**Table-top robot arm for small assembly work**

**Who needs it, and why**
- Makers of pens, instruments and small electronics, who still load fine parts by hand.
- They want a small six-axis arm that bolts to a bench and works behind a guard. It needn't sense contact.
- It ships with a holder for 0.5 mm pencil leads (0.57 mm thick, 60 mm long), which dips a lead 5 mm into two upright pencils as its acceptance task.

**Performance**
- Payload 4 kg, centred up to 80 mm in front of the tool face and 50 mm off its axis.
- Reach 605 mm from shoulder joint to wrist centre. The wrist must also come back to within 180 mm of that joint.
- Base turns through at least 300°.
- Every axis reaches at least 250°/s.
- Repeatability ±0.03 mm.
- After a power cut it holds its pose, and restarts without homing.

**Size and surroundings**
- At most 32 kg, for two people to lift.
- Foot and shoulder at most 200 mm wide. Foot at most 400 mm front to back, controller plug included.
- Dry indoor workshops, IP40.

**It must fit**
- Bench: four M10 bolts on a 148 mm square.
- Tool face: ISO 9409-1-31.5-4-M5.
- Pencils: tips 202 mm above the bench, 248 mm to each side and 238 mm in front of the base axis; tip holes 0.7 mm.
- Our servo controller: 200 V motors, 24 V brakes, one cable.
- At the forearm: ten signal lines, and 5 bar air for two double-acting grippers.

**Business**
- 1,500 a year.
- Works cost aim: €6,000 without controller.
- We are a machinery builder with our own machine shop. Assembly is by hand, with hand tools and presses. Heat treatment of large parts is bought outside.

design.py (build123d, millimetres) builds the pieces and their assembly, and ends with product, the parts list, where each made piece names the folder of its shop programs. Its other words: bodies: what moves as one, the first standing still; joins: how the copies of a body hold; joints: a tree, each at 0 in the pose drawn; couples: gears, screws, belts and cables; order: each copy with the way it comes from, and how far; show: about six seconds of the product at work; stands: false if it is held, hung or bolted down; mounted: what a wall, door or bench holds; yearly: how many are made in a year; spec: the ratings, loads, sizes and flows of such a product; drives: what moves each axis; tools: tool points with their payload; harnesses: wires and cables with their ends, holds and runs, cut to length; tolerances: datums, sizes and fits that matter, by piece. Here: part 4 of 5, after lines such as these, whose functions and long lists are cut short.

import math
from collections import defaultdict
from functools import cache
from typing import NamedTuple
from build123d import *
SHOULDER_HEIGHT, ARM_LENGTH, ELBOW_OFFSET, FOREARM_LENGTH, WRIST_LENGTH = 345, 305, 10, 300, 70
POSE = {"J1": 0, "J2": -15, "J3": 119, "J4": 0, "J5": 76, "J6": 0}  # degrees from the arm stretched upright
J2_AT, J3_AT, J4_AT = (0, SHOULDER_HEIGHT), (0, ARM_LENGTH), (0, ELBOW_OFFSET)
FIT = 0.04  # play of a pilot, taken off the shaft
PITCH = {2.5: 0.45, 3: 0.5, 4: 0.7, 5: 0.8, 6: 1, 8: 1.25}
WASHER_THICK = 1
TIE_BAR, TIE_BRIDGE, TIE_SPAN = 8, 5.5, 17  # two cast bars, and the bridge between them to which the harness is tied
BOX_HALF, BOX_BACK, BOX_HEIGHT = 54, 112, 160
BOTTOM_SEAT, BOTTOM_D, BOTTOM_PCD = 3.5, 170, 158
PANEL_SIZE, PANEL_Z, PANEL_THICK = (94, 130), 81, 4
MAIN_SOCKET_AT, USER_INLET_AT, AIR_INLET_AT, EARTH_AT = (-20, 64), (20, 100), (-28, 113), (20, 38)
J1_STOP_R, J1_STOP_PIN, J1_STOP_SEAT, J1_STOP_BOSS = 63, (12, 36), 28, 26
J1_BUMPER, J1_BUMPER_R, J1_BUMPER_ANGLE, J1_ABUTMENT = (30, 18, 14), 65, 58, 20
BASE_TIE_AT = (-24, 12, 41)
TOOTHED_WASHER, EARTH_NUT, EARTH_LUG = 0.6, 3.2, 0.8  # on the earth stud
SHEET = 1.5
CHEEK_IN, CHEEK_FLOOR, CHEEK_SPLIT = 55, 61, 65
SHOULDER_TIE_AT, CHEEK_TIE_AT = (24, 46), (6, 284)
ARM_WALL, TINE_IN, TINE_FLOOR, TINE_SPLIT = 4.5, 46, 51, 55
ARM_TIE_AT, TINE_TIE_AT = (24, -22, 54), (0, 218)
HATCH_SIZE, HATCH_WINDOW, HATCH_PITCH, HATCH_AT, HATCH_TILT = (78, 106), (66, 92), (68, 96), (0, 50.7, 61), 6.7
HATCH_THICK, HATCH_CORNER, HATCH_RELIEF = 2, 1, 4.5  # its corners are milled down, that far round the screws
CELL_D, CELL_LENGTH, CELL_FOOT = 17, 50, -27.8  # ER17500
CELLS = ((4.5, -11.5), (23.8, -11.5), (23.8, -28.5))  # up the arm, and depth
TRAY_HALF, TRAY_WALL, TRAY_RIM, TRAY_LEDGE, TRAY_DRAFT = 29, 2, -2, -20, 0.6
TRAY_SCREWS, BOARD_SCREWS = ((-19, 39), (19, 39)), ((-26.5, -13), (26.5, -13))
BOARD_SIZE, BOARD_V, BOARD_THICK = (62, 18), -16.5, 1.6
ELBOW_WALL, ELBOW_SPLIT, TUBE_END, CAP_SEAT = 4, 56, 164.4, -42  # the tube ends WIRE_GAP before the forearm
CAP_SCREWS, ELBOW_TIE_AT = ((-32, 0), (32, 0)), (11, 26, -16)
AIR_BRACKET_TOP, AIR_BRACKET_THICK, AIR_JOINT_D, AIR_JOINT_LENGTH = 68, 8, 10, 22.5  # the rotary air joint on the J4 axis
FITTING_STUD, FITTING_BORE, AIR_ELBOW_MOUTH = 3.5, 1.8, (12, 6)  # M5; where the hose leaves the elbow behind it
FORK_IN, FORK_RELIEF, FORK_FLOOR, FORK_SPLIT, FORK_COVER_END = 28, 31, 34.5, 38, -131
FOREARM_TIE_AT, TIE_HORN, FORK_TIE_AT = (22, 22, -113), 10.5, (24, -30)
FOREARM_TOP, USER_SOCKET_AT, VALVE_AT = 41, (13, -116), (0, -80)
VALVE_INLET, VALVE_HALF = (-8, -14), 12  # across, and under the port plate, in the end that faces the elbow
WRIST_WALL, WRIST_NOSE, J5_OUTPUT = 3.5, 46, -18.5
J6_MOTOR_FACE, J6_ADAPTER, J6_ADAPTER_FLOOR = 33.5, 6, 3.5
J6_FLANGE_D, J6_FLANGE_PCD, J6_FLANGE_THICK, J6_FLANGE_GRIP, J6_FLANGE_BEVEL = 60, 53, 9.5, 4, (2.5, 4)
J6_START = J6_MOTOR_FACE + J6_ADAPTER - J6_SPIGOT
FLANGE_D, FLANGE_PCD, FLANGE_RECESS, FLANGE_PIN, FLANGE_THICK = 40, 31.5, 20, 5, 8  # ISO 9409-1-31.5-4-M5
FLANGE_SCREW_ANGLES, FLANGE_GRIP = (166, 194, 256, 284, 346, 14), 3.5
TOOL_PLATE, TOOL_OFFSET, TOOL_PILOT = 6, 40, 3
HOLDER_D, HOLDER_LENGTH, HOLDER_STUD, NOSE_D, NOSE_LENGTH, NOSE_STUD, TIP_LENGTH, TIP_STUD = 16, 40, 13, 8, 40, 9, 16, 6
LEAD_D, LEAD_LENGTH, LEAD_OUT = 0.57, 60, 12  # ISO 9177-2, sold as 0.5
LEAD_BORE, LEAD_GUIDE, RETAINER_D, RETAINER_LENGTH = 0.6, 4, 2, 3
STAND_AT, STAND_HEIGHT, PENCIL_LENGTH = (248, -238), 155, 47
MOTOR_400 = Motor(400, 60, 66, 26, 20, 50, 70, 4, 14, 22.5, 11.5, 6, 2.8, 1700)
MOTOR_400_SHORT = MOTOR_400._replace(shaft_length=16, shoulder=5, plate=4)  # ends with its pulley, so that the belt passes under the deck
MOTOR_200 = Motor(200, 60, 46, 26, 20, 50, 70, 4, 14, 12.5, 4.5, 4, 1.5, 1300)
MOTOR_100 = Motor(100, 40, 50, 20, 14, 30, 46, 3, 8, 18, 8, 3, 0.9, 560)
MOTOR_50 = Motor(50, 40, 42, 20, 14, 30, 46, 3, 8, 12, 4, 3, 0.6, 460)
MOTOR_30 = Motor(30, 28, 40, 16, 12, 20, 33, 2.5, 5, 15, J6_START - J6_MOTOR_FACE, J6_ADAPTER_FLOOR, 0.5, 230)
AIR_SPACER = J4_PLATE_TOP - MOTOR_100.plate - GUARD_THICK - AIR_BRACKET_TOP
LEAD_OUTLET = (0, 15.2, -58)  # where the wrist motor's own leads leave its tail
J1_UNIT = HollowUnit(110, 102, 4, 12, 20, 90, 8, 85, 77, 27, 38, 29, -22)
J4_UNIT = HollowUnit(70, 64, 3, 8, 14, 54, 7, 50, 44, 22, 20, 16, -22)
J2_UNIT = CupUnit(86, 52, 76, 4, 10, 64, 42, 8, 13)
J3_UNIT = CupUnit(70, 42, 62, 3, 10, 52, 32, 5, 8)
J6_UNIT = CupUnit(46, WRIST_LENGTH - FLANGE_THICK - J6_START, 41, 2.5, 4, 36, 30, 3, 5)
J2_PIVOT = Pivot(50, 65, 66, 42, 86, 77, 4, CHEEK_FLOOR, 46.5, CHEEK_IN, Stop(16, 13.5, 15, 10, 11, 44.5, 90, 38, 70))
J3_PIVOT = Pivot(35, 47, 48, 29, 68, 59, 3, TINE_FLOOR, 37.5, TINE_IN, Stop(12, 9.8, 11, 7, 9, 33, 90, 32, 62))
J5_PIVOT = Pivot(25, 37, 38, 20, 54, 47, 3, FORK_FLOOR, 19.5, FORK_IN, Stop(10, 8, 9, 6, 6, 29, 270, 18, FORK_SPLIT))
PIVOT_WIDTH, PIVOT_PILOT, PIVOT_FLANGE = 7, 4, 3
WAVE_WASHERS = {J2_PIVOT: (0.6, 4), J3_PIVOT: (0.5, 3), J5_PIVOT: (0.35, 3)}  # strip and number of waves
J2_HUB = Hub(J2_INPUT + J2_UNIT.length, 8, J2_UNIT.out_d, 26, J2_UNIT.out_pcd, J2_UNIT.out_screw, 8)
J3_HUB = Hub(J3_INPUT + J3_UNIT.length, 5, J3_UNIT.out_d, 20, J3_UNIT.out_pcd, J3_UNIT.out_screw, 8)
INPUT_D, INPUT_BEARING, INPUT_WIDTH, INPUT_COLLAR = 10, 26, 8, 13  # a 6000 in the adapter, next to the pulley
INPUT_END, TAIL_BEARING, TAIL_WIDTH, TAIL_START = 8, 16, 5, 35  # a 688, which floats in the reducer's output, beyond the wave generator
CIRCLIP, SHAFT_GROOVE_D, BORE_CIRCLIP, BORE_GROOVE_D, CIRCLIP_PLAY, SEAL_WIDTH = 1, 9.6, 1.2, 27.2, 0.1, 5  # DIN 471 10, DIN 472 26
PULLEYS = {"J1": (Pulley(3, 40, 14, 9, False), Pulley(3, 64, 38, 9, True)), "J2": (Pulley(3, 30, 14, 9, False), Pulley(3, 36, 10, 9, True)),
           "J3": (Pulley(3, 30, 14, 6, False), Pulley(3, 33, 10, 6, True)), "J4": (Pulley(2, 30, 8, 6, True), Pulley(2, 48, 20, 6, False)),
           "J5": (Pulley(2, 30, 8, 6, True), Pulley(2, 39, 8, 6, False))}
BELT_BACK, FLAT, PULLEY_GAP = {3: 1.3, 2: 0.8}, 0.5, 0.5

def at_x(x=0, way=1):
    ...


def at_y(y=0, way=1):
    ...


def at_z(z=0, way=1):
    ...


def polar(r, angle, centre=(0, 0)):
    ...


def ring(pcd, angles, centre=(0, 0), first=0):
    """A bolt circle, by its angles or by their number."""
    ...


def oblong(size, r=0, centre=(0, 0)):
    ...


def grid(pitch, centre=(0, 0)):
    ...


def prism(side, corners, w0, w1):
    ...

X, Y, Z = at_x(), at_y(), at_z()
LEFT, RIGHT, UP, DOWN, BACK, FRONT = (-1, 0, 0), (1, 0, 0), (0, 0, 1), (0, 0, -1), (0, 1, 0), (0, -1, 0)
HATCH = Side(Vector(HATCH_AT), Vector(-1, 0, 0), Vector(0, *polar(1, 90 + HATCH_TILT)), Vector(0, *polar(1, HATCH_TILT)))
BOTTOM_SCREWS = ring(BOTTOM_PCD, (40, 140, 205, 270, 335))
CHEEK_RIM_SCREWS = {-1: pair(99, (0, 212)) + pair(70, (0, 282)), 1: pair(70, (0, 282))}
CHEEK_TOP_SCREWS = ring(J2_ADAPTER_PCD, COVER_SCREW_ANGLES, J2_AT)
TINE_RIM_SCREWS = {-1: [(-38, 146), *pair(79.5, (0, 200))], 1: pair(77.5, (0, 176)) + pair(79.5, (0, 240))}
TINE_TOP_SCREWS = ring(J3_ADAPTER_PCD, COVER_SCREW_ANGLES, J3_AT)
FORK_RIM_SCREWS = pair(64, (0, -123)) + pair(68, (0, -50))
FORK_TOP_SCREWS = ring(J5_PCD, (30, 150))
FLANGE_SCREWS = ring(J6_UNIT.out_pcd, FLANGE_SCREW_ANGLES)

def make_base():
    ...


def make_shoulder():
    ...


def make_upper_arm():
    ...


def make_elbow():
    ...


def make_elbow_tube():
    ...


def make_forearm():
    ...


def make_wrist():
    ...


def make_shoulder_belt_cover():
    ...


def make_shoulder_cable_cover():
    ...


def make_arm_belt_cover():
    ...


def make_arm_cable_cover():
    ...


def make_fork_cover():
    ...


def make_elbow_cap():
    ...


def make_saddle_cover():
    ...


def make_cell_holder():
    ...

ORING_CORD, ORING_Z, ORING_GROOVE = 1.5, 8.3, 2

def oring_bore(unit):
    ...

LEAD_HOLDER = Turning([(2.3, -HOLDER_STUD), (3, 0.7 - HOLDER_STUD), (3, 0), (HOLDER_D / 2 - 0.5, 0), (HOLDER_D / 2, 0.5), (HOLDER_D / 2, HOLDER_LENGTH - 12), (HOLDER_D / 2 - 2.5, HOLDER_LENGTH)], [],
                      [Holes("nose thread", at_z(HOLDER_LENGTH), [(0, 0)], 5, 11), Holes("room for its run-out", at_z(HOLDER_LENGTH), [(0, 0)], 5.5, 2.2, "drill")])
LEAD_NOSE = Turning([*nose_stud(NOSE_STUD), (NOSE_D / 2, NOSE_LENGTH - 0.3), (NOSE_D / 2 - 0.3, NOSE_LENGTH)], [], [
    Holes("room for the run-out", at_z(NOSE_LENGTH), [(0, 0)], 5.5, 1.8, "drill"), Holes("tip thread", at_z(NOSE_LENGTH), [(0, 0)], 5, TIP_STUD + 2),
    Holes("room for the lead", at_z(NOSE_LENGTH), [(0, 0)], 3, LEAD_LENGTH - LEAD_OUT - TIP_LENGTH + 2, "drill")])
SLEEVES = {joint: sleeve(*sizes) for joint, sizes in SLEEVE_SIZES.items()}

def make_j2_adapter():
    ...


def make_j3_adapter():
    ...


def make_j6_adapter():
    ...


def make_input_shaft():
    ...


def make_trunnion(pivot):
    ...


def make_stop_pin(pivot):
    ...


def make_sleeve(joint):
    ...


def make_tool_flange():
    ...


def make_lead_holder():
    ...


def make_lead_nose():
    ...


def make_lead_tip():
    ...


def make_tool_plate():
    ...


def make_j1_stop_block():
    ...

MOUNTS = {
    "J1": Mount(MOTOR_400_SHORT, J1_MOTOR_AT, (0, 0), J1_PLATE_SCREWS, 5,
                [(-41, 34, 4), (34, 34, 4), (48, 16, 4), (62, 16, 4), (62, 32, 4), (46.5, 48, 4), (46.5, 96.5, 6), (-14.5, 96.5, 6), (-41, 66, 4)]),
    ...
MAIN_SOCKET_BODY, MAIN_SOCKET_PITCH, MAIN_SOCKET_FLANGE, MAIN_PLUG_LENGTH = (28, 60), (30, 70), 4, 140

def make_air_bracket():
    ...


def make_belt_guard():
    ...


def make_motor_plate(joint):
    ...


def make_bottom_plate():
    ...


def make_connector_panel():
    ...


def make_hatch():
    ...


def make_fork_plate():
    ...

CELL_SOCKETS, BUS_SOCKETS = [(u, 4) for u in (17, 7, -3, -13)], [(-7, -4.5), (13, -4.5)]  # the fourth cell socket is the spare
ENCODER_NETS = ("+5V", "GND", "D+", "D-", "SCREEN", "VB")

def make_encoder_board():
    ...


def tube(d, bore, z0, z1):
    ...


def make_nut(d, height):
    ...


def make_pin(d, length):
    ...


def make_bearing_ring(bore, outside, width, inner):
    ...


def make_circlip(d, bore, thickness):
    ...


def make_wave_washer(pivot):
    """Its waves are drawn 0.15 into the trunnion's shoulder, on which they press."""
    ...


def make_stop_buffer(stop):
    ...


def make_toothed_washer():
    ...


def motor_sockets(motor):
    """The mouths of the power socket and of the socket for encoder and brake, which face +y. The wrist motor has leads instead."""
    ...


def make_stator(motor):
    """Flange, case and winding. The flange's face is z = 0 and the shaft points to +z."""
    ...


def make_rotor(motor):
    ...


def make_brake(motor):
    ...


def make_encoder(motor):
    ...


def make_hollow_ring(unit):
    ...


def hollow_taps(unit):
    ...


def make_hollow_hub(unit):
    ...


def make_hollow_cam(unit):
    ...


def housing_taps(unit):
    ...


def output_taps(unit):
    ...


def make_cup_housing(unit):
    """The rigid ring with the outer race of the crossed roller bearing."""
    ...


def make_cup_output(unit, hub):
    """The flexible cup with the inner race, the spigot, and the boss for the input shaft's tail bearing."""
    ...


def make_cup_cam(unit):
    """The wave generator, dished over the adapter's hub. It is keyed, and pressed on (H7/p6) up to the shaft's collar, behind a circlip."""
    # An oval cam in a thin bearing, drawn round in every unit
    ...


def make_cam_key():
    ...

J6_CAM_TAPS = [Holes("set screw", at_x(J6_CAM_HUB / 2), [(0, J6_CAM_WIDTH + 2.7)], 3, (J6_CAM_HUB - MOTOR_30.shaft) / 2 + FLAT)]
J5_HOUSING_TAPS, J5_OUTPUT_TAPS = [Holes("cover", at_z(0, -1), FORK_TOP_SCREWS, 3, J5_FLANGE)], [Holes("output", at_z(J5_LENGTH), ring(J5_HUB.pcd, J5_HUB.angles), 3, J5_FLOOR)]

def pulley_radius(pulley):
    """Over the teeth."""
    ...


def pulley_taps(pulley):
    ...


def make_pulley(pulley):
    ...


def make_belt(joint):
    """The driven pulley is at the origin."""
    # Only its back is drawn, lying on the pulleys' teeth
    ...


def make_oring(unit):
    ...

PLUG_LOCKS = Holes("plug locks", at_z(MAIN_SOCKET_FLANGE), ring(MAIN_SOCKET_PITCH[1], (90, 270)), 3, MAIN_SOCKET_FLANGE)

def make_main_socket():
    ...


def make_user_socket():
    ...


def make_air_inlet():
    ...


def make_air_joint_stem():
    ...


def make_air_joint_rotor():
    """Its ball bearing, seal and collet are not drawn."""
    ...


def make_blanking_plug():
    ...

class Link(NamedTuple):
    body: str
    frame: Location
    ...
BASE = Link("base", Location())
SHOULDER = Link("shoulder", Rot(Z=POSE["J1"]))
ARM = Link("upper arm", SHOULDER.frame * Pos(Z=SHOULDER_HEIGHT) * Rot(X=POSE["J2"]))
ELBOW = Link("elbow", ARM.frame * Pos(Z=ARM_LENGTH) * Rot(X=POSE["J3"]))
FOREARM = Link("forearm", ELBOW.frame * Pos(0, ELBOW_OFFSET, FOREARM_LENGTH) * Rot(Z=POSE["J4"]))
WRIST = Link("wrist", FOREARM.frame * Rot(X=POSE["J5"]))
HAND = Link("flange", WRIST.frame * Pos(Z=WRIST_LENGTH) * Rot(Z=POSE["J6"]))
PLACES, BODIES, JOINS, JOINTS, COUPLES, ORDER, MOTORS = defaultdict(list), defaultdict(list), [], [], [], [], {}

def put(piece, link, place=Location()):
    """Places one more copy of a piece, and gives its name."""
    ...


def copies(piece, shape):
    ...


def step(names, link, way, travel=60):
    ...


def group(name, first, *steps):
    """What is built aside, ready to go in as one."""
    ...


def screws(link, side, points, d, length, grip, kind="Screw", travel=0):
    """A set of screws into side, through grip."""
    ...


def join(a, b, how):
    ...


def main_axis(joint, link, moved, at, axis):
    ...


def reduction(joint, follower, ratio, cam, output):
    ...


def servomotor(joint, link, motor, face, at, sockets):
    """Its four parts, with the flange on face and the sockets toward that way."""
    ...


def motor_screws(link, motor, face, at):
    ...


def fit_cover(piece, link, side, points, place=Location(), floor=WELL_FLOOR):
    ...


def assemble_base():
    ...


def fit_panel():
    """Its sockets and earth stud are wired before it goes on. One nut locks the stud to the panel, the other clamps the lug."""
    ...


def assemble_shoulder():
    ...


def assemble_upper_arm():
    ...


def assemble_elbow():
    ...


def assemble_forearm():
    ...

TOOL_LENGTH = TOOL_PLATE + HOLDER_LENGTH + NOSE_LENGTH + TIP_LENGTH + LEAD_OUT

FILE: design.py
def assemble_wrist():
    face = at_z(J6_MOTOR_FACE)
    main_axis("J6", WRIST, HAND, (0, 0, WRIST_NOSE + J6_FLANGE_THICK), UP)
    motor, place = servomotor("J6", WRIST, MOTOR_30, face, (0, 0), BACK)
    gear = [put("J6 reducer ring", WRIST, Pos(Z=J6_START)), put("J6 reducer output", HAND, Pos(Z=J6_START - WRIST_LENGTH))]
    rotor = Link("J6 rotor", WRIST.frame * place * Pos(Z=MOTOR_30.shoulder))
    cam, lock = put("J6 wave generator", rotor), put("Set screw M3x4", rotor, at_x(MOTOR_30.shaft / 2 - FLAT + 4).place(*J6_CAM_TAPS[0].points[0]))
    reduction("J6", rotor.body, 50, cam, gear[1])
    adapter = put("J6 adapter", WRIST, face.place())
    for flange in (motor[0], gear[0]):
        join(adapter, flange, "glue")  # a liquid gasket that keeps the grease in; the screws carry the load
    drive = group("J6 drive", motor, step(adapter, WRIST, UP), motor_screws(WRIST, MOTOR_30, face, (0, 0)), step(cam, WRIST, UP), step(lock, rotor, RIGHT, 25), step(gear, WRIST, UP),
                  screws(WRIST, at_z(J6_MOTOR_FACE + J6_ADAPTER, -1), ring(J6_UNIT.pcd, J6_UNIT.count), J6_UNIT.screw, 10, J6_ADAPTER))
    ORDER.extend([step(drive, WRIST, UP, 100), screws(WRIST, at_z(WRIST_NOSE), ring(J6_FLANGE_PCD, 6, first=30), 3, 10, J6_FLANGE_GRIP),
                  step(put("Tool flange", HAND, Pos(Z=-FLANGE_THICK)), HAND, UP), screws(HAND, at_z(-FLANGE_THICK), FLANGE_SCREWS, 3, 8, FLANGE_GRIP)])


def assemble_battery_bay():
    ORDER.extend([step(put("Cell holder", ARM, HATCH.place()), ARM, HATCH.up), screws(ARM, HATCH.raised(TRAY_RIM - TRAY_WALL), TRAY_SCREWS, 3, 8, TRAY_WALL, "Button screw")])
    board = put("Encoder board", ARM, HATCH.place(0, BOARD_V, TRAY_LEDGE))
    spare = join(put("Spare socket", ARM, HATCH.place(0, BOARD_V, TRAY_LEDGE + BOARD_THICK) * Pos(*CELL_SOCKETS[3])), board, "solder")  # header and dummy plug in one
    ORDER.extend([step(group("board", board, step(spare, ARM, HATCH.up)), ARM, HATCH.up), screws(ARM, HATCH.raised(TRAY_LEDGE - TRAY_WALL), BOARD_SCREWS, 3, 10, TRAY_WALL + BOARD_THICK)])
    cells = [put("Cell", ARM, Plane(HATCH.at(CELL_FOOT, v, w), z_dir=HATCH.u).location) for v, w in CELLS]
    for cell in cells:  # the third lies behind the second, and tilts out by its lead
        join(cell, "Cell holder-1", "snap")
    ORDER.extend(step(cell, ARM, HATCH.up) for cell in cells[::-1])


def close_covers():
    for way, kind in ((-1, "belt"), (1, "cable")):
        fit_cover(f"Shoulder {kind} cover", SHOULDER, at_x(way * CHEEK_SPLIT, way), CHEEK_RIM_SCREWS[way] + CHEEK_TOP_SCREWS)
        fit_cover(f"Arm {kind} cover", ARM, at_x(way * TINE_SPLIT, way), TINE_RIM_SCREWS[way] + TINE_TOP_SCREWS)
        fit_cover("Fork cover", FOREARM, at_x(way * FORK_SPLIT, way), FORK_RIM_SCREWS + FORK_TOP_SCREWS, Rot(Z=90 - 90 * way))
    fit_cover("Elbow cap", ELBOW, at_z(CAP_SEAT, -1), CAP_SCREWS, floor=2)
    fit_cover("Bottom plate", BASE, at_z(BOTTOM_SEAT, -1), BOTTOM_SCREWS, Pos(Z=BOTTOM_SEAT - SHEET), SHEET)
    ORDER.extend([step(put("Hatch", ARM, HATCH.place()), ARM, HATCH.up), screws(ARM, HATCH, grid(HATCH_PITCH), 3, 5, HATCH_CORNER, "Button screw")])


def set_to_work():
    plate, holder = put("Tool plate", HAND), Pos(0, TOOL_OFFSET, TOOL_PLATE)
    tip = put("Lead tip", HAND, holder * Pos(Z=HOLDER_LENGTH + NOSE_LENGTH))
    retainer = join(put("Lead retainer", HAND, Pos(0, TOOL_OFFSET, TOOL_LENGTH - LEAD_OUT - LEAD_GUIDE - RETAINER_LENGTH)), tip, "press")
    tip = group("tip", tip, step(retainer, HAND, DOWN, 30))
    tool = group("tool", plate, step(join(put("Pin 5x10", HAND, Pos(0, FLANGE_PCD / 2, -5)), plate, "press"), HAND, DOWN), step(put("Lead holder", HAND, holder), HAND, UP),
                 step(put("Holder nut", HAND, at_z(0, -1).place(0, TOOL_OFFSET)), HAND, DOWN), step(put("Lead nose", HAND, holder * Pos(Z=HOLDER_LENGTH)), HAND, UP), step(tip, HAND, UP))
    ORDER.extend([step(tool, HAND, UP), screws(HAND, Z, ring(FLANGE_PCD, 4, first=45), 5, 12, TOOL_PLATE, "Button screw"),
                  step(join(put("Lead", HAND, Pos(0, TOOL_OFFSET, TOOL_LENGTH - LEAD_LENGTH)), retainer, "press"), HAND, UP),
                  step(put("Main plug", BASE, at_y(BOX_BACK + PANEL_THICK).place(*MAIN_SOCKET_AT)), BASE, BACK),
                  screws(BASE, at_y(BOX_BACK + PANEL_THICK + MAIN_SOCKET_FLANGE), ring(MAIN_SOCKET_PITCH[1], (90, 270), MAIN_SOCKET_AT), 3, 10, 6.5, travel=130)])
    for way in (-1, 1):  # the stands are clamped to the bench; their clamps are left out
        stand = put("Stand", BASE, Pos(way * STAND_AT[0], STAND_AT[1]))
        ORDER.extend([step(stand, BASE, UP), step(join(put("Pencil", BASE, Pos(way * STAND_AT[0], STAND_AT[1], STAND_HEIGHT)), stand, "rests"), BASE, UP, 80)])


for stage in (assemble_base, assemble_shoulder, assemble_upper_arm, assemble_elbow, assemble_forearm, assemble_wrist, assemble_battery_bay, fit_panel, close_covers, set_to_work):
    stage()


# ================================================================ wiring
# The controller stands in a cabinet of its own, with the mains switch and all fuses, and feeds through the main socket:
#   six inverters on a 280 V link (400 V while braking): J1 and J2 2.8 A (8.4 peak), J3 1.5 A, J4 0.9 A, J5 0.6 A, J6 0.5 A (three times that at peak);
#   six brake outputs, 24 V 0.3 A each; the emergency stop drops these and the inverters' contactor, so that the springs brake all axes;
#   the encoder bus, 5 V 0.4 A and a screened, twisted RS-485 pair, by way of the encoder board, whose cells give 3.6 V for the turn counters.
# Phases and earth have 600 V plugs to themselves. Brake and bus share a second plug, where the bus comes in on pins 1 to 6 and goes on from 9 to 14,
# one wire to a contact. The controller earths the screen; it and the J6 encoder each end the pair with 120 ohm.
# Each casting is bonded through its motor's bare seat and an AWG20 earth wire of its own: 0.09 ohm from the wrist, contacts included.
# The user socket on the base carries ten lines to the forearm, and 24 V 0.02 A to each of the two valves.
# Three harnesses part at plug pairs under the arm's cable cover and the fork cover.
# The J5 motor's crimped contacts are drawn through the J4 sleeve bare, and then latched into their housings; all other plugs pass ready-made.
# Across a joint the wires lie loose and greased in a braid, and the ties at its ends are closed at mid-travel.
# Across J4 the wires run straight, from behind the J3 axis to the forearm. The air crosses J3 in a finer hose, and J4 through a rotary joint on its axis.
POWER_PLUG, SIGNAL_PLUG, BRAKE_PIN, ONWARD_PIN = "Micro-Fit 2x2", "DF11 2x7", 7, 9  # Molex 43025-0400, Hirose DF11-14DS-2C
MAIN_BRAKE_PIN, MAIN_BUS_PIN, MAIN_EARTH_PIN, PAIR_USER_PIN = 25, 37, 42, 13
PHASE_WIRE = {"J1": "AWG22", "J2": "AWG22", "J3": "AWG24", "J4": "AWG26", "J5": "AWG26", "J6": "AWG26"}
BUS_WIRES = {"+5V": ("AWG26 PTFE flex red", 0.4), "GND": ("AWG26 PTFE flex black", 0.4), "VB": ("AWG30 PTFE flex orange", 0.001)}
BUS_CORES = {"D+": "blue", "D-": "violet", "SCREEN": "grey"}
USER_LEADS = [(f"USER {k}", f"AWG30 PTFE flex {colour}", 0.3) for k, colour in enumerate(("brown", "red", "orange", "yellow", "green", "blue", "violet", "grey", "white", "black"), 1)]
VALVE_LEADS = [(net, f"AWG30 PTFE flex {colour}", 0.04) for net, colour in (("VALVE COMMON", "red"), ("VALVE 1", "grey"), ("VALVE 2", "white"))]


def end(link, on, by, at, out, row, **more):
    return {"on": on, "by": by, "at": link.point(*at), "out": link.way(*out), "row": link.way(*row), **more}


def hold(link, at, along, **by):
    return {**by, "at": link.point(*at), "along": link.way(*along)}


def braided(*via):
    return {"via": list(via), "cover": "braid"}


def motor_ends(joint, **more):
    parts, frame, motor = MOTORS[joint]
    return {f"{joint} {kind}": end(frame, parts[3], plug, at, BACK, RIGHT, **more) for kind, plug, at in zip(("power", "signal"), (POWER_PLUG, SIGNAL_PLUG), motor_sockets(motor))}


def pair_ends(link, on, pairs, mates=None):
    """One half of each plug pair. The half that mates lies toward the hand."""
    return {name: end(link, on, by, at, UP, BACK, mates=f"{mates}.{name}") if mates else end(link, on, by, at, DOWN, BACK) for name, (by, at) in pairs.items()}


def power_leads(*joints):
    phases = {joint: [(f"{joint} {net}", f"{PHASE_WIRE[joint]} PTFE flex 600 V {colour}", MOTORS[joint][2].amps) for net, colour in zip("UVW", ("red", "white", "black"))] for joint in joints}
    return [lead for joint in joints for lead in (*phases[joint], ("PE", "AWG20 PTFE flex 600 V green-yellow", 0))]


def brake_leads(*joints):
    return [(f"{joint} BRAKE{pole}", f"AWG26 PTFE flex {colour}", 0.3) for joint in joints for pole, colour in (("+", "yellow"), ("-", "blue"))]


def wires(leads, a, b, first_a=1, first_b=1):
    return [[net, f"{a}.{first_a + k}", f"{b}.{first_b + k}", wire, amps] for k, (net, wire, amps) in enumerate(leads)]


def harness(name, after, ends, holds, runs, leads, bus, hose=None):
    """bus: its hops, each from an end and first pin to an end and first pin. The cells' line doesn't go out to the controller."""
    hops = [(a, b, [(net, first_a + k, first_b + k) for k, net in enumerate(ENCODER_NETS) if (a, net) != ("main", "VB")]) for a, first_a, b, first_b in bus]
    supply = [[net, f"{a}.{i}", f"{b}.{j}", *BUS_WIRES[net]] for a, b, pins in hops for net, i, j in pins if net in BUS_WIRES]
    cables = [{"kind": "2xAWG30 screened twisted pair, PTFE robot cable", "d": 1.6, "from": a, "to": b,
               "cores": [[net, str(i), str(j), BUS_CORES[net], 0.02] for net, i, j in pins if net in BUS_CORES]} for a, b, pins in hops]
    if hose:  # one hose feeds the valves and the direct port
        a, b, plastic, d, bore = hose
        cables.append({"kind": f"{plastic} air hose, bore {bore}", "d": d, "from": a, "to": b})
    return {"name": name, "after": after, "ends": ends, "holds": holds, "runs": runs, "wires": leads + supply, "cables": cables}


def cell_harness(k):
    """From the cell's button, over the holder's rim, to its socket."""
    (v, w), (u, socket_v) = CELLS[k], CELL_SOCKETS[k]
    way = [(26.5, v - 1, -6 - k), (26 - 2 * k, -2, -1.2), (25 - 2 * k, -8, -1), (u + 2, BOARD_V + socket_v, -4)]
    return {"name": f"Cell lead {k + 1}", "after": "Cell-1",
            "ends": {"cell": end(ARM, f"Cell-{k + 1}", "lead", HATCH.at(CELL_FOOT + CELL_LENGTH, v, w), HATCH.u, HATCH.v, pitch=1), "plug": {"board": "Encoder board-1", "ref": f"J{k + 1}", "keyed": "by polarity; any cell suits any socket"}},
            "runs": [["cell", (38, 60, 88)[k], *(ARM.point(*HATCH.at(*p)) for p in way), "plug"]],
            "wires": [[f"CELL{k + 1}", "cell.1", "plug.1", "AWG30 PTFE red", 0.001], ["GND", "cell.2", "plug.2", "AWG30 PTFE black", 0.001]]}


PANEL_FACE = BOX_BACK + PANEL_THICK
AIR_OUT = Vector(VALVE_INLET[0], FOREARM_TOP + VALVE_INLET[1], VALVE_AT[1] - VALVE_HALF)
J3_LOOP = [ELBOW.point(*p) for p in ((42, 2, 5), (24, -15, 9), (13, -25, -9), (11, -11, -28), (9, 10, -29))]
TINE_PAIRS = {"power pair": ("Micro-Fit 2x6", (56.3, -23, 178)), "signal pair": ("DF11 2x13", (55.5, 6, 188)), "air pair": ("fitting", (56, -10.8, 176))}
FORK_PAIRS = {"J6 power": (POWER_PLUG, (39.8, 11, -60)), "J6 signal": ("DF11 2x4", (39, 22, -60))}
ARM_HARNESS = harness(
    "Arm", "Tie mount-1",  # tied in the open shoulder, and plugged as the J2 motor slides in; its far end is threaded on as the upper arm is fitted
    ends={"main": end(BASE, "Connector panel-1", f"heavy-duty {MAIN_EARTH_PIN}", (MAIN_SOCKET_AT[0] - 5, PANEL_FACE - 10, MAIN_SOCKET_AT[1]), FRONT, UP, drawn="Main socket-1", amps=10),
          "user in": end(BASE, "Connector panel-1", "push-pull 14", (USER_INLET_AT[0], PANEL_FACE - 8, USER_INLET_AT[1]), FRONT, UP, drawn="User socket-2"),
          "earth": end(BASE, "Earth nut-1", "ring M4", (EARTH_AT[0], BOX_BACK - TOOTHED_WASHER - EARTH_NUT, EARTH_AT[1]), UP, FRONT),
          "air in": end(BASE, "Air inlet-1", "fitting", (AIR_INLET_AT[0], PANEL_FACE - 10, AIR_INLET_AT[1]), FRONT, UP),
          "bus in": {"board": "Encoder board-1", "ref": "J5", "keyed": "label"},
          "bus out": {"board": "Encoder board-1", "ref": "J6", "keyed": "label"},
          **motor_ends("J1"), **motor_ends("J2"), **motor_ends("J3"), **pair_ends(ARM, "Upper arm-1", TINE_PAIRS)},
    holds={"base fan": hold(BASE, (-28, 64, 52), FRONT),
           "base": hold(BASE, Vector(BASE_TIE_AT) + (0, TIE_SPAN / 2, 8.4), FRONT, tie="Base-1"),
           "shoulder": hold(SHOULDER, (*polar(9.4, 242, SHOULDER_TIE_AT), 222), UP, tie="Shoulder-1"),
           "cheek": hold(SHOULDER, (71.9, CHEEK_TIE_AT[0], CHEEK_TIE_AT[1] + 5), UP, tie="Tie mount-1"),
           "arm": hold(ARM, Vector(ARM_TIE_AT) + (0, 7.8, TIE_SPAN / 2), UP, tie="Upper arm-1"),
           "bay fan": hold(ARM, (20, 36, 24), BACK),
           "arm fan": hold(ARM, (53, -2, 125), UP)},
    runs=[["main", 48, "base fan", 44, "base"],
          ["user in", 110, BASE.point(10, 100, 101), BASE.point(-16, 99, 100), BASE.point(-21, 84, 72), "base fan"],
          ["earth", 95, BASE.point(14, 102, 58), BASE.point(-2, 100, 48), BASE.point(-18, 97, 44), BASE.point(-23, 80, 47), "base fan"],
          ["air in", 90, BASE.point(-30, 91, 104), BASE.point(-33, 84, 70), "base fan"],
          ["base fan", 78, BASE.point(-34, 48, 42), BASE.point(-40, 62, 22), BASE.point(-32, 74, 15), "J1 power"],
          ["base fan", 74, BASE.point(-31, 44, 43), BASE.point(-37, 45, 24), BASE.point(-28, 56, 15), "J1 signal"],
          braided("base", 340, BASE.point(-26, -15, 46), BASE.point(-10, -40, 42), BASE.point(14, -30, 46), BASE.point(10, -6, 64), BASE.point(1, 0, 92), BASE.point(0, 0, 125), SHOULDER.point(0, 2, 175), SHOULDER.point(6, 18, 186), SHOULDER.point(17, 34, 197), "shoulder"),
          ["shoulder", 62, SHOULDER.point(30, 40, 238), SHOULDER.point(44, 44, 232), "J2 power"],
          ["shoulder", 70, SHOULDER.point(30, 40, 236), SHOULDER.point(42, 46, 222), "J2 signal"],
          ["shoulder", 110, SHOULDER.point(38, 32, 241), SHOULDER.point(66, 15, 249), SHOULDER.point(71, 7, 270), "cheek"],
          braided("cheek", 224, SHOULDER.point(75, 3, 320), SHOULDER.point(67, 0, 340), ARM.point(48, 0, -6), ARM.point(28, -2, -8), ARM.point(20, -8, 20), "arm"),
          ["arm", 112, ARM.point(26, -10, 79), ARM.point(30, 4, 78), ARM.point(28, 12, 58), ARM.point(23, 21, 32), "bay fan"],
          ["bay fan", 40, ARM.point(15, 48, 31), "bus in"],
          ["bay fan", 56, ARM.point(10, 48, 25), ARM.point(-9, 49, 31), "bus out"],
          ["arm", 72, ARM.point(35, -12, 86), ARM.point(49, -4, 108), "arm fan"],
          ["arm fan", 85, ARM.point(52, 12, 165), ARM.point(42, 18, 180), "J3 signal"],
          ["arm fan", 75, ARM.point(49, 1, 165), ARM.point(40, 1, 177), "J3 power"],
          ["arm fan", 55, "power pair"], ["arm fan", 65, "signal pair"], ["arm fan", 54, "air pair"]],
    leads=[*(wire for k, joint in enumerate(("J1", "J2", "J3")) for wire in
             wires(power_leads(joint), "main", f"{joint} power", 1 + 4 * k) + wires(brake_leads(joint), "main", f"{joint} signal", MAIN_BRAKE_PIN + 2 * k, BRAKE_PIN)),
           *wires(power_leads("J4", "J5", "J6"), "main", "power pair", 13), *wires(brake_leads("J4", "J5", "J6"), "main", "signal pair", MAIN_BRAKE_PIN + 6, BRAKE_PIN),
           *wires(USER_LEADS + VALVE_LEADS, "user in", "signal pair", 1, PAIR_USER_PIN), ["PE", f"main.{MAIN_EARTH_PIN}", "earth.1", "1.5 mm2 PTFE green-yellow"]],
    bus=[("main", MAIN_BUS_PIN, "J1 signal", 1), ("J1 signal", ONWARD_PIN, "J2 signal", 1), ("J2 signal", ONWARD_PIN, "bus in", 1), ("bus out", 1, "J3 signal", 1), ("J3 signal", ONWARD_PIN, "signal pair", 1)],
    hose=("air in", "air pair", "PU", 4, 2.5))
FOREARM_HARNESS = harness(
    "Elbow and forearm", "@J3 stop",  # tied in the open elbow; J4 is plugged as the tube is offered up, and the far end is drawn through its hollow shaft
    ends={"user out": end(FOREARM, "User socket-1", "JST SH 10", (USER_SOCKET_AT[0], FOREARM_TOP - 8, USER_SOCKET_AT[1]), FRONT, UP),
          "valves": end(FOREARM, "Valve block-1", "JST SH 3", (6, 27, VALVE_AT[1] - VALVE_HALF), DOWN, RIGHT),
          "air joint": end(ELBOW, "Air elbow-1", "fitting", (0, ELBOW_OFFSET + AIR_ELBOW_MOUTH[0], AIR_BRACKET_TOP - AIR_BRACKET_THICK - AIR_ELBOW_MOUTH[1]), BACK, UP),
          **motor_ends("J4"), **motor_ends("J5", fitted_in_place=True, keyed="label"), **pair_ends(ARM, "Upper arm-1", TINE_PAIRS, "Arm"), **pair_ends(FOREARM, "Forearm-1", FORK_PAIRS)},
    holds={"tine": hold(ARM, (61.4, TINE_TIE_AT[0], TINE_TIE_AT[1] + 5), UP, tie="Tie mount-2"),
           "elbow": hold(ELBOW, Vector(ELBOW_TIE_AT) + (0, -7.3, TIE_SPAN / 2), UP, tie="Elbow-1"),
           "forearm": hold(FOREARM, Vector(FOREARM_TIE_AT) + (3.5, -7.5, 0), RIGHT, tie="Forearm-1")},
    runs=[["power pair", 50, "tine"], ["signal pair", 34, "tine"], ["air pair", 51, "tine"],
          braided("tine", 236, ARM.point(64, 28, 272), ARM.point(62, 19, 302), *J3_LOOP, "elbow"),
          ["elbow", 140, ELBOW.point(22, 24, 30), ELBOW.point(26, 32, 66), ELBOW.point(12, 40, 78), ELBOW.point(1, 36, 60), "air joint"],
          ["elbow", 84, ELBOW.point(16, 20, 10), ELBOW.point(21, 30, 28), ELBOW.point(21, 24, 40), "J4 power"],
          ["elbow", 86, ELBOW.point(7, 20, 7), ELBOW.point(4, 32, 22), ELBOW.point(4, 32, 37), ELBOW.point(4, 18, 34), "J4 signal"],
          braided("elbow", 227, ELBOW.point(9, 21, 36), ELBOW.point(1, 22, 72), ELBOW.point(0, 13, 112), FOREARM.point(2, 0, -138), FOREARM.point(7, 7, -117), "forearm"),
          ["forearm", 44, FOREARM.point(38, 12, -116), FOREARM.point(37, 2, -119), "J5 power"],
          ["forearm", 60, FOREARM.point(40, 7, -116), FOREARM.point(38, -10, -119), "J5 signal"],
          ["forearm", 68, FOREARM.point(34, 12, -105), FOREARM.point(25, 12, -102), FOREARM.point(14, 18, -112), "user out"],
          ["forearm", 70, FOREARM.point(35, 17, -104), FOREARM.point(24, 25, -103), FOREARM.point(10, 28, -106), "valves"],
          ["forearm", 56, FOREARM.point(39, 14, -104), FOREARM.point(41, 11, -88), "J6 power"],
          ["forearm", 62, FOREARM.point(39, 16, -105), FOREARM.point(41, 21, -86), "J6 signal"]],
    leads=[*(wire for k, joint in enumerate(("J4", "J5", "J6")) for wire in
             wires(power_leads(joint), "power pair", f"{joint} power", 1 + 4 * k) + wires(brake_leads(joint), "signal pair", f"{joint} signal", BRAKE_PIN + 2 * k, BRAKE_PIN)),
           *wires(USER_LEADS, "signal pair", "user out", PAIR_USER_PIN), *wires(VALVE_LEADS, "signal pair", "valves", PAIR_USER_PIN + len(USER_LEADS))],
    bus=[("signal pair", 1, "J4 signal", 1), ("J4 signal", ONWARD_PIN, "J5 signal", 1), ("J5 signal", ONWARD_PIN, "J6 signal", 1)],
    hose=("air pair", "air joint", "PU", 3.2, 2))
FOREARM_HOSE = harness(
    "Forearm hose", "@air joint",  # nylon, which is stiff enough to turn the rotary joint; it is pushed into the valve block under the open fork cover
    ends={"joint": end(ELBOW, "Air joint rotor-1", "fitting", (*J4_AT, AIR_BRACKET_TOP + AIR_JOINT_LENGTH), UP, RIGHT),
          "air out": end(FOREARM, "Valve block-1", "fitting", AIR_OUT, DOWN, RIGHT, after="User socket-1")},
    holds={}, runs=[["joint", 128, FOREARM.point(-4, 0, -140), FOREARM.point(-8, 16, -113), "air out"]], leads=[], bus=[], hose=("joint", "air out", "PA12", 4, 2.5))
WRIST_HARNESS = harness(
    "J6 motor leads", "@J6 drive",  # tied to the motor on the bench, and drawn out through the J5 sleeve as the drive slides in
    ends={"motor": end(MOTORS["J6"][1], "Encoder 30 W-1", "lead", LEAD_OUTLET, UP, RIGHT, pitch=0.35), **pair_ends(FOREARM, "Forearm-1", FORK_PAIRS, "Elbow and forearm")},
    holds={"wrist": hold(MOTORS["J6"][1], Vector(LEAD_OUTLET) + (0, 0, 9), UP, tie="Brake 30 W-1", after="J6 adapter-1"),
           "fork": hold(FOREARM, (42.8, FORK_TIE_AT[0], FORK_TIE_AT[1] + 5), UP, tie="Tie mount-3")},
    runs=[["motor", 8, "wrist"],
          braided("wrist", 106, WRIST.point(2, 20, -2), WRIST.point(11, 16, 5), WRIST.point(20, 4, 3), FOREARM.point(36, 0, 2), FOREARM.point(43, 12, 3), FOREARM.point(43, 23, -8), "fork"),
          ["fork", 32, "J6 power"], ["fork", 33, "J6 signal"]],
    leads=wires(power_leads("J6"), "J6 power", "motor", 1, ONWARD_PIN) + wires(brake_leads("J6"), "J6 signal", "motor", BRAKE_PIN, BRAKE_PIN),
    bus=[("J6 signal", 1, "motor", 1)])
HARNESSES = [
    ARM_HARNESS, FOREARM_HARNESS, FOREARM_HOSE, WRIST_HARNESS,
    *map(cell_harness, range(len(CELLS))),
    {"name": "Controller cable",
     "ends": {"robot": end(BASE, "Main socket-1", f"heavy-duty {MAIN_EARTH_PIN}", (MAIN_SOCKET_AT[0], PANEL_FACE + MAIN_PLUG_LENGTH, MAIN_SOCKET_AT[1]), BACK, UP, drawn="Main plug-1"),
              "bench": {"by": "open", "at": [MAIN_SOCKET_AT[0] - 6, 360, 8], "out": [0, -0.5, 0.87]}},
     "runs": [["robot", 128, "bench"]],
     "cables": [{"kind": "motor and encoder cable, black", "d": 18, "from": "robot", "to": "bench", "amps": MOTOR_400.amps}]}]


# ================================================================ the piece list
def made(name, material, finish, **more):
    return {name: {"folder": name.lower().replace(" ", "_"), "material": material, "finish": finish, **more}}


def threads(cuts):
    return [{"male": False, "d": cut.d, "pitch": PITCH[cut.d], "from": list(cut.side.at(*p)), "to": list(cut.side.at(*p, -cut.depth))} for cut in cuts for p in cut.points]


def stud(d, z0, z1):
    return [{"male": True, "d": d, "pitch": PITCH[d], "from": [0, 0, z0], "to": [0, 0, z1]}]


def bought(name, what, material, finish, grams, taps=(), **more):
    return {name: {"bought": what, "material": material, "finish": finish, "grams": grams, **({"threads": threads(taps)} if taps else {}), **more}}


WHITE, PAINTED = "#f1f0ea plastic", "#f1f0ea paint"
MAIN_CONNECTOR = "rectangular hybrid connector, 24 power poles 500 V 10 A, 17 signal poles 50 V 2 A in a screened chamber, and earth; panel socket and screw-locked hood"
AIR_JOINT = "rotary push-in fitting for 4 mm hose, straight, M5, with ball bearing and gasket"
PIECES = {}
for name in ("Base", "Shoulder", "Upper arm", "Elbow", "Elbow tube", "Forearm"):
    PIECES |= made(name, "aluminium A356", PAINTED)
for name in ("Shoulder belt cover", "Shoulder cable cover", "Saddle cover", "Arm belt cover", "Arm cable cover", "Elbow cap", "Fork cover"):
    PIECES |= made(name, "PC-ABS", WHITE)
for joint, mount in MOUNTS.items():
    pitch, width = PULLEYS[joint][0].pitch, PULLEYS[joint][0].belt
    length = pitch * round((2 * math.dist(mount.at, mount.driven) + sum(p.teeth for p in PULLEYS[joint]) * pitch / 2) / pitch + 0.4)
    PIECES |= made(f"{joint} motor plate", *(("aluminium 6061-T6", "aluminium") if joint == "J2" else ("mild steel S235", "zinc steel")))
    PIECES |= bought(f"{joint} belt", f"timing belt {length}-{pitch}GT-{width}", "rubber CR", "black rubber", round(length * width / 360))
    for pulley in PULLEYS[joint]:
        PIECES |= bought(pulley.name, f"timing pulley {pulley.teeth} teeth {pitch}GT-{width}, bore {pulley.bore} with flat", "aluminium 6061-T6", "aluminium",
                         round((pulley_radius(pulley) ** 2 - pulley.bore ** 2 / 4) * width / 96), pulley_taps(pulley))
for joint in SLEEVES:
    PIECES |= made(f"{joint} sleeve", "acetal (POM)", "white plastic")
for joint, pivot in (("J2", J2_PIVOT), ("J3", J3_PIVOT), ("J5", J5_PIVOT)):
    stop, (strip, waves) = pivot.stop, WAVE_WASHERS[pivot]
    PIECES |= made(f"{joint} trunnion", "steel C45", "blackened steel") | made(f"{joint} stop pin", "steel C45", "blackened steel")
    PIECES |= bought(f"{joint} stop buffer", f"polyurethane sleeve {stop.buffer} x {stop.buffer_length} for a {stop.nose} mm pin, 95 Shore A", "TPU", "#b5651d plastic",
                     round((stop.buffer ** 2 - stop.nose ** 2) * stop.buffer_length / 1050, 1))
    PIECES |= bought(f"{joint} wave washer", f"wave washer for a {pivot.journal} mm shaft, {strip} thick, {waves} waves, 2.5 high when free", "spring steel", "blackened steel",
                     round(pivot.journal * strip / 24, 1), flexible=True)
for joint in ("J2", "J3"):
    PIECES |= made(f"{joint} adapter", "steel C45", "blackened steel")
for motor in (MOTOR_400, MOTOR_200, MOTOR_100, MOTOR_50, MOTOR_30):
    for part, finish, share in (("Stator", "black paint", 0.55), ("Rotor", "steel", 0.17), ("Brake", "dark grey paint", 0.23), ("Encoder", "#8c1c18 plastic", 0.05)):
        PIECES |= bought(f"{part} {motor.watts} W", f"AC servo motor 200 V {motor.watts} W, {motor.square} square, 6000 rpm at most, built short to drawing, with 24 V pancake spring brake and 17-bit multi-turn encoder",
                         "steel", finish, round(motor.grams * share))
PIECES["Rotor 400 W short"] = PIECES["Rotor 400 W"]
for joint, kind, grams, ring_taps, hub_taps in (("J1", "hollow, size 25, 50:1", (950, 720, 300), (), hollow_taps(J1_UNIT)),
                                                ("J2", "cup type, size 25, 100:1", (975, 385, 205), housing_taps(J2_UNIT), output_taps(J2_UNIT)),
                                                ("J3", "cup type, size 20, 100:1", (520, 175, 125), housing_taps(J3_UNIT), output_taps(J3_UNIT)),
                                                ("J4", "hollow, size 14, 50:1", (325, 195, 85), (), hollow_taps(J4_UNIT)),
                                                ("J5", "flat with input shaft, size 14, 80:1", (250, 45, 45), J5_HOUSING_TAPS, J5_OUTPUT_TAPS),
                                                ("J6", "cup type, size 11, 50:1", (170, 65, 26), housing_taps(J6_UNIT), output_taps(J6_UNIT))):
    for part, finish, mass, taps in zip(("reducer ring", "reducer output", "wave generator"), ("blackened steel", "steel", "steel"), grams, (ring_taps, hub_taps, J6_CAM_TAPS * (joint == "J6"))):
        PIECES |= bought(f"{joint} {part}", f"strain wave reducer with crossed roller bearing, housed to drawing, {kind}", "steel", finish, mass, taps)
for part, share in (("inner", 0.35), ("outer", 0.65)):
    PIECES |= {f"Bearing {size} {part}": {"bought": f"BEARING {size}"} for size in (688, 6000)}
    PIECES |= bought(f"Bearing 6805 {part}", "ball bearing 6805-2RS, 25 x 37 x 7", "steel", "steel", round(22 * share))
    PIECES |= bought(f"Bearing 6807 {part}", "ball bearing 6807-2RS, 35 x 47 x 7", "steel", "steel", round(28 * share))
    PIECES |= bought(f"Bearing 6810 {part}", "ball bearing 6810-2RS, 50 x 65 x 7", "steel", "steel", round(52 * share))
for name in PLACES:
    kind, _, size = name.rpartition(" ")
    if standard := {"Screw": "ISO4762", "Button screw": "ISO7380", "Set screw": "ISO4026", "Pin": "ISO2338"}.get(kind):
        PIECES[name] = {"bought": f"{standard} {size}", **({"finish": "zinc steel"} if kind == "Button screw" else {})}
    elif kind == "Stop pin":
        d, length = map(int, size.split("x"))
        PIECES |= bought(name, f"hardened dowel pin ISO 8734 {d} m6 x {length}", "bearing steel 100Cr6", "steel", round(0.0062 * d * d * length, 1))
PIECES |= {
    **made("Wrist", "aluminium A356", "#17171a paint"),
    **made("J6 adapter", "aluminium 6061-T6", "aluminium"),
    **made("Cell holder", "ABS", "black plastic"),
    **made("Encoder board", "FR4", "green plastic"),
    **made("Hatch", "aluminium 5052-H32", PAINTED),
    **made("Belt guard", "acetal (POM)", "white plastic"),
    **made("Air bracket", "aluminium 6061-T6", "aluminium"),
    **made("Fork plate", "steel DC01", "#17171a paint"),
    **made("Bottom plate", "steel DC01", "zinc steel"),
    **made("Connector panel", "mild steel S235", "zinc steel"),
    **made("Input shaft", "steel C45", "blackened steel"),
    **made("J1 stop block", "steel C45", "blackened steel"),
    **made("Tool flange", "stainless steel 303", "stainless steel"),
    **made("Tool plate", "aluminium 6061-T6", "#1c1c1f anodised"),
    **made("Lead holder", "stainless steel 303", "stainless steel", threads=stud(6, -3, -HOLDER_STUD) + threads(LEAD_HOLDER.cuts[:1])),
    **made("Lead nose", "free-cutting steel 11SMnPb30", "blackened steel", threads=stud(5, 0, -NOSE_STUD) + threads(LEAD_NOSE.cuts[1:2])),
    **made("Lead tip", "free-cutting steel 11SMnPb30", "blackened steel", threads=stud(5, 0, -TIP_STUD)),
    "J2 O-ring": {"bought": f"ORING {oring_bore(J2_UNIT)}x{ORING_CORD}"},
    "J3 O-ring": {"bought": f"ORING {oring_bore(J3_UNIT)}x{ORING_CORD}"},
    "Earth nut": {"bought": "ISO4032 M4"},
    "Holder nut": {"bought": "ISO4032 M6"},
    **bought("Washer screw M5x16", "socket cap screw M5 x 16 with captive washer, ISO 10644", "steel", "blackened steel", 4, threads=stud(5, -WASHER_THICK, -16)),
    **bought("Cam key", "parallel key DIN 6885 A 3 x 3 x 12", "steel C45", "steel", 0.8),
    **bought("Oil seal", "radial shaft seal TC 13 x 26 x 5, NBR", "rubber NBR", "black rubber", 4),
    **bought("Shaft circlip", "circlip DIN 471 10 x 1", "spring steel", "blackened steel", 0.4, flexible=True),
    **bought("Bore circlip", "circlip DIN 472 26 x 1.2", "spring steel", "blackened steel", 1.6, flexible=True),
    **bought("Stop bumper", "polyurethane spring block 30 x 18 x 14, 95 Shore A", "TPU", "#b5651d plastic", 9),
    **bought("Toothed washer", "toothed lock washer DIN 6797 A 4.3", "spring steel", "zinc steel", 0.1),
    **bought("Main socket", MAIN_CONNECTOR, "aluminium A380", "dark grey paint", 180, [PLUG_LOCKS]),
    **bought("Main plug", MAIN_CONNECTOR, "aluminium A380", "black paint", 450),
    **bought("User socket", "round flange socket, 14 poles, 30 V 1 A, with cap", "PA6", "black plastic", 18),
    **bought("Air inlet", "push-in fitting for 4 mm hose, M5, with inner barb", "brass C360", "nickel", 6, threads=stud(5, 0, -4)),
    **bought("Air joint stem", AIR_JOINT, "brass C360", "nickel", 3, threads=stud(5, 0, -FITTING_STUD)),
    **bought("Air joint rotor", AIR_JOINT, "brass C360", "nickel", 8),
    **bought("Air elbow", "adjustable elbow fitting for 3.2 x 2 hose, M5, with gasket", "brass C360", "nickel", 5, threads=stud(5, 0, -FITTING_STUD)),
    **bought("Spacer", f"round spacer 6 x 3.2 x {AIR_SPACER}", "aluminium 6061-T6", "aluminium", 2),
    **bought("Valve block", "manifold with two 5/2 solenoid valves 24 V 0.4 W and five 4 mm ports", "aluminium 6061-T6", "#2a2a2d anodised", 70),
    **bought("Blanking plug", "ribbed rubber blanking plug for an 8 mm hole", "rubber EPDM", "white rubber", 0.3),
    **bought("Tie mount", "screw-down cable tie mount 10 x 17", "PA6", "black plastic", 1),
    **bought("Cell", "primary lithium backup battery ER17500, 3.6 V 2700 mAh, with lead and plug", "steel", "nickel", 19),
    **bought("Spare socket", "JST PH 2 header with dummy plug", "PA6", "#9a5a24 plastic", 0.3),
    **bought("Lead", "pencil lead 0.5 x 60, ISO 9177-2", "graphite", "dark grey plastic", 0.03),

    **bought("Lead retainer", "rubber lead retainer of a 0.5 mm pencil, 2 x 3", "rubber NBR", "black rubber", 0.01),
    **bought("Stand", "pedestal post 19 x 155", "aluminium 6061-T6", "aluminium", 130, prop=True),
    **bought("Pencil", "mechanical pencil 0.5 mm", "steel", "steel", 15, prop=True)}

# ISO 9409-1 wants a round pin hole beside the recess, so both halves hold the pin's place closely to their own pilot.
FLANGE_PIN_AT, FLANGE_PIN_POSITION = polar(FLANGE_PCD / 2, 90), 0.03
TOLERANCES = {
    name: {"general": "ISO 2768-mK", "datums": [[0, -FLANGE_PCD / 2, face], pilot, [*FLANGE_PIN_AT, pin_z]],
           "features": [{"at": pilot, "size": fit, "position": FLANGE_PIN_POSITION}, {"at": [*FLANGE_PIN_AT, pin_z], "size": "H7", "position": FLANGE_PIN_POSITION}]}
    for name, face, pilot, fit, pin_z in (("Tool flange", FLANGE_THICK, [FLANGE_RECESS / 2, 0, FLANGE_THICK - TOOL_PILOT / 2], "H7", FLANGE_THICK / 2),
                                          ("Tool plate", 0, [(FLANGE_RECESS - FIT) / 2, 0, -TOOL_PILOT / 2], "h8", TOOL_PLATE / 2))}


# ================================================================ the work: the lead dips 5 mm into each pencil's tip
def over_pencil(way, height):
    """The joints' moves that put the lead's tip that high over a pencil, with the holder turned to the front."""
    x, y = way * STAND_AT[0], STAND_AT[1] + TOOL_OFFSET
    out, rise = math.hypot(x, y), STAND_HEIGHT + PENCIL_LENGTH + height + TOOL_LENGTH + WRIST_LENGTH - SHOULDER_HEIGHT
    forearm = math.hypot(FOREARM_LENGTH, ELBOW_OFFSET)
    bend = math.acos((out ** 2 + rise ** 2 - ARM_LENGTH ** 2 - forearm ** 2) / (2 * ARM_LENGTH * forearm))
    j1, j3 = math.degrees(math.atan2(x, -y)), math.degrees(bend + math.atan2(ELBOW_OFFSET, FOREARM_LENGTH))
    j2 = math.degrees(math.atan2(out, rise) - math.atan2(forearm * math.sin(bend), ARM_LENGTH + forearm * math.cos(bend)))
    return {joint: round(angle - POSE[joint], 3) for joint, angle in zip(POSE, (j1, j2, j3, 0, 180 - j2 - j3, j1))}


def dip(way):
    return [{"move": over_pencil(way, height), "seconds": seconds} for height, seconds in ((25, 1), (3, 0.3), (-5, 0.4), (3, 0.2), (25, 0.2))]


SWEEP = {"move": {"J1": 0, "J2": 10, "J3": -55, "J4": 150, "J5": -130, "J6": 320}, "seconds": 1.3}
# N m rated, N m peak, degrees a second. The reducers set the torques, the motor that of J6; 7.7 is the J5 unit's limit for the mean torque.
RATINGS = {"J1": (51, 127, 425), "J2": (87, 204, 283), "J3": (34, 80, 309), "J4": (7, 23, 425), "J5": (7.7, 19, 327), "J6": (3.3, 8.3, 680)}

if __name__ == "__main__":
    assembly = Compound(children=[
        *copies("Base", make_base()),  # Base
        *copies("J1 motor plate", make_motor_plate("J1")),  # J1 motor plate
        *copies("Connector panel", make_connector_panel()),  # Connector panel
        *copies("Shoulder", make_shoulder()),  # Shoulder
        *copies("J1 sleeve", make_sleeve("J1")),  # J1 sleeve
        *copies("Upper arm", make_upper_arm()),  # Upper arm
        *copies("J2 adapter", make_j2_adapter()),  # J2 adapter
        *copies("Input shaft", make_input_shaft()),  # Input shaft
        *copies("J2 trunnion", make_trunnion(J2_PIVOT)),  # J2 trunnion
        *copies("J2 sleeve", make_sleeve("J2")),  # J2 sleeve
        *copies("J2 motor plate", make_motor_plate("J2")),  # J2 motor plate
        *copies("Elbow", make_elbow()),  # Elbow
        *copies("J3 adapter", make_j3_adapter()),  # J3 adapter
        *copies("J3 trunnion", make_trunnion(J3_PIVOT)),  # J3 trunnion
        *copies("J3 sleeve", make_sleeve("J3")),  # J3 sleeve
        *copies("J3 motor plate", make_motor_plate("J3")),  # J3 motor plate
        *copies("J4 motor plate", make_motor_plate("J4")),  # J4 motor plate
        *copies("Elbow tube", make_elbow_tube()),  # Elbow tube
        *copies("Forearm", make_forearm()),  # Forearm
        *copies("J4 sleeve", make_sleeve("J4")),  # J4 sleeve
        *copies("Belt guard", make_belt_guard()),  # Belt guard
        *copies("Air bracket", make_air_bracket()),  # Air bracket
        *copies("Fork plate", make_fork_plate()),  # Fork plate
        *copies("Wrist", make_wrist()),  # Wrist
        *copies("J5 trunnion", make_trunnion(J5_PIVOT)),  # J5 trunnion
        *copies("J5 sleeve", make_sleeve("J5")),  # J5 sleeve
        *copies("J5 motor plate", make_motor_plate("J5")),  # J5 motor plate
        *copies("J6 adapter", make_j6_adapter()),  # J6 adapter
        *copies("Tool flange", make_tool_flange()),  # Tool flange
        *copies("Cell holder", make_cell_holder()),  # Cell holder
        *copies("Encoder board", make_encoder_board()),  # Encoder board
        *copies("Saddle cover", make_saddle_cover()),  # Saddle cover
        *copies("Shoulder belt cover", make_shoulder_belt_cover()),  # Shoulder belt cover
        *copies("Arm belt cover", make_arm_belt_cover()),  # Arm belt cover
        *copies("Fork cover", make_fork_cover()),  # Fork cover
        *copies("Shoulder cable cover", make_shoulder_cable_cover()),  # Shoulder cable cover
        *copies("Arm cable cover", make_arm_cable_cover()),  # Arm cable cover
        *copies("Elbow cap", make_elbow_cap()),  # Elbow cap
        *copies("Bottom plate", make_bottom_plate()),  # Bottom plate
        *copies("Hatch", make_hatch()),  # Hatch
        *copies("Tool plate", make_tool_plate()),  # Tool plate
        *copies("Lead holder", make_lead_holder()),  # Lead holder
        *copies("Lead nose", make_lead_nose()),  # Lead nose
        *copies("Lead tip", make_lead_tip()),  # Lead tip
        *copies("J1 stop block", make_j1_stop_block()),  # J1 stop block
        *copies("J2 stop pin", make_stop_pin(J2_PIVOT)),  # J2 stop pin
        *copies("J3 stop pin", make_stop_pin(J3_PIVOT)),  # J3 stop pin
        *copies("J5 stop pin", make_stop_pin(J5_PIVOT)),  # J5 stop pin
        *copies("J1 reducer ring", make_hollow_ring(J1_UNIT)),  # J1 reducer ring
        *copies("J1 reducer output", make_hollow_hub(J1_UNIT)),  # J1 reducer output
        *copies("J1 wave generator", make_hollow_cam(J1_UNIT)),  # J1 wave generator
        *copies("Pulley 64-3GT", make_pulley(PULLEYS["J1"][1])),  # Pulley 64-3GT
        *copies("Stop bumper", prism(Z, oblong(J1_BUMPER[:2]), 0, J1_BUMPER[2])),  # Stop bumper
        *copies("Stator 400 W", make_stator(MOTOR_400)),  # Stator 400 W
        *copies("Rotor 400 W", make_rotor(MOTOR_400)),  # Rotor 400 W
        *copies("Rotor 400 W short", make_rotor(MOTOR_400_SHORT)),  # Rotor 400 W short
        *copies("Brake 400 W", make_brake(MOTOR_400)),  # Brake 400 W
        *copies("Encoder 400 W", make_encoder(MOTOR_400)),  # Encoder 400 W
        *copies("Pulley 40-3GT", make_pulley(PULLEYS["J1"][0])),  # Pulley 40-3GT
        *copies("J1 belt", make_belt("J1")),  # J1 belt
        *copies("Main socket", make_main_socket()),  # Main socket
        *copies("User socket", make_user_socket()),  # User socket
        *copies("Air inlet", make_air_inlet()),  # Air inlet
        *copies("Earth nut", make_nut(4, EARTH_NUT)),  # Earth nut
        *copies("Toothed washer", make_toothed_washer()),  # Toothed washer
        *copies("Stop pin 12x36", make_pin(*J1_STOP_PIN)),  # Stop pin 12x36
        *copies("J2 wave washer", make_wave_washer(J2_PIVOT)),  # J2 wave washer
        *copies("J2 stop buffer", make_stop_buffer(J2_PIVOT.stop)),  # J2 stop buffer
        *copies("J3 wave washer", make_wave_washer(J3_PIVOT)),  # J3 wave washer
        *copies("J3 stop buffer", make_stop_buffer(J3_PIVOT.stop)),  # J3 stop buffer
        *copies("J5 wave washer", make_wave_washer(J5_PIVOT)),  # J5 wave washer
        *copies("J5 stop buffer", make_stop_buffer(J5_PIVOT.stop)),  # J5 stop buffer
        *copies("Bearing 6000 outer", make_bearing_ring(INPUT_D, INPUT_BEARING, INPUT_WIDTH, inner=False)),  # Bearing 6000 outer
        *copies("Bearing 6000 inner", make_bearing_ring(INPUT_D, INPUT_BEARING, INPUT_WIDTH, inner=True)),  # Bearing 6000 inner
        *copies("Bearing 688 outer", make_bearing_ring(INPUT_END, TAIL_BEARING, TAIL_WIDTH, inner=False)),  # Bearing 688 outer
        *copies("Bearing 688 inner", make_bearing_ring(INPUT_END, TAIL_BEARING, TAIL_WIDTH, inner=True)),  # Bearing 688 inner
        *copies("Shaft circlip", make_circlip(13.2, SHAFT_GROOVE_D, CIRCLIP)),  # Shaft circlip
        *copies("Bore circlip", make_circlip(BORE_GROOVE_D, 21.6, BORE_CIRCLIP)),  # Bore circlip
        *copies("Cam key", make_cam_key()),  # Cam key
        *copies("Oil seal", tube(INPUT_BEARING, INPUT_COLLAR, 0, SEAL_WIDTH)),  # Oil seal
        *copies("J2 O-ring", make_oring(J2_UNIT)),  # J2 O-ring
        *copies("J2 reducer ring", make_cup_housing(J2_UNIT)),  # J2 reducer ring
        *copies("J2 reducer output", make_cup_output(J2_UNIT, J2_HUB)),  # J2 reducer output
        *copies("J2 wave generator", make_cup_cam(J2_UNIT)),  # J2 wave generator
        *copies("Pulley 36-3GT", make_pulley(PULLEYS["J2"][1])),  # Pulley 36-3GT
        *copies("Bearing 6810 outer", make_bearing_ring(*J2_PIVOT[:2], PIVOT_WIDTH, inner=False)),  # Bearing 6810 outer
        *copies("Bearing 6810 inner", make_bearing_ring(*J2_PIVOT[:2], PIVOT_WIDTH, inner=True)),  # Bearing 6810 inner
        *copies("Pulley 30-3GT", make_pulley(PULLEYS["J2"][0])),  # Pulley 30-3GT
        *copies("J2 belt", make_belt("J2")),  # J2 belt
        *copies("J3 O-ring", make_oring(J3_UNIT)),  # J3 O-ring
        *copies("J3 reducer ring", make_cup_housing(J3_UNIT)),  # J3 reducer ring
        *copies("J3 reducer output", make_cup_output(J3_UNIT, J3_HUB)),  # J3 reducer output
        *copies("J3 wave generator", make_cup_cam(J3_UNIT)),  # J3 wave generator
        *copies("Pulley 33-3GT narrow", make_pulley(PULLEYS["J3"][1])),  # Pulley 33-3GT narrow
        *copies("Pulley 30-3GT narrow", make_pulley(PULLEYS["J3"][0])),  # Pulley 30-3GT narrow
        *copies("Bearing 6807 outer", make_bearing_ring(*J3_PIVOT[:2], PIVOT_WIDTH, inner=False)),  # Bearing 6807 outer
        *copies("Bearing 6807 inner", make_bearing_ring(*J3_PIVOT[:2], PIVOT_WIDTH, inner=True)),  # Bearing 6807 inner
        *copies("Stator 200 W", make_stator(MOTOR_200)),  # Stator 200 W
        *copies("Rotor 200 W", make_rotor(MOTOR_200)),  # Rotor 200 W
        *copies("Brake 200 W", make_brake(MOTOR_200)),  # Brake 200 W
        *copies("Encoder 200 W", make_encoder(MOTOR_200)),  # Encoder 200 W
        *copies("J3 belt", make_belt("J3")),  # J3 belt
        *copies("J4 reducer ring", make_hollow_ring(J4_UNIT)),  # J4 reducer ring
        *copies("J4 reducer output", make_hollow_hub(J4_UNIT)),  # J4 reducer output
        *copies("J4 wave generator", make_hollow_cam(J4_UNIT)),  # J4 wave generator
        *copies("Pulley 48-2GT", make_pulley(PULLEYS["J4"][1])),  # Pulley 48-2GT
        *copies("Stator 100 W", make_stator(MOTOR_100)),  # Stator 100 W
        *copies("Rotor 100 W", make_rotor(MOTOR_100)),  # Rotor 100 W
        *copies("Brake 100 W", make_brake(MOTOR_100)),  # Brake 100 W
        *copies("Encoder 100 W", make_encoder(MOTOR_100)),  # Encoder 100 W
        *copies("Pulley 30-2GT", make_pulley(PULLEYS["J4"][0])),  # Pulley 30-2GT
        *copies("J4 belt", make_belt("J4")),  # J4 belt
        *copies("Blanking plug", make_blanking_plug()),  # Blanking plug
        *copies("Spacer", tube(6, 3.2, 0, AIR_SPACER)),  # Spacer
        *copies("Air joint stem", make_air_joint_stem()),  # Air joint stem
        *copies("Air joint rotor", make_air_joint_rotor()),  # Air joint rotor
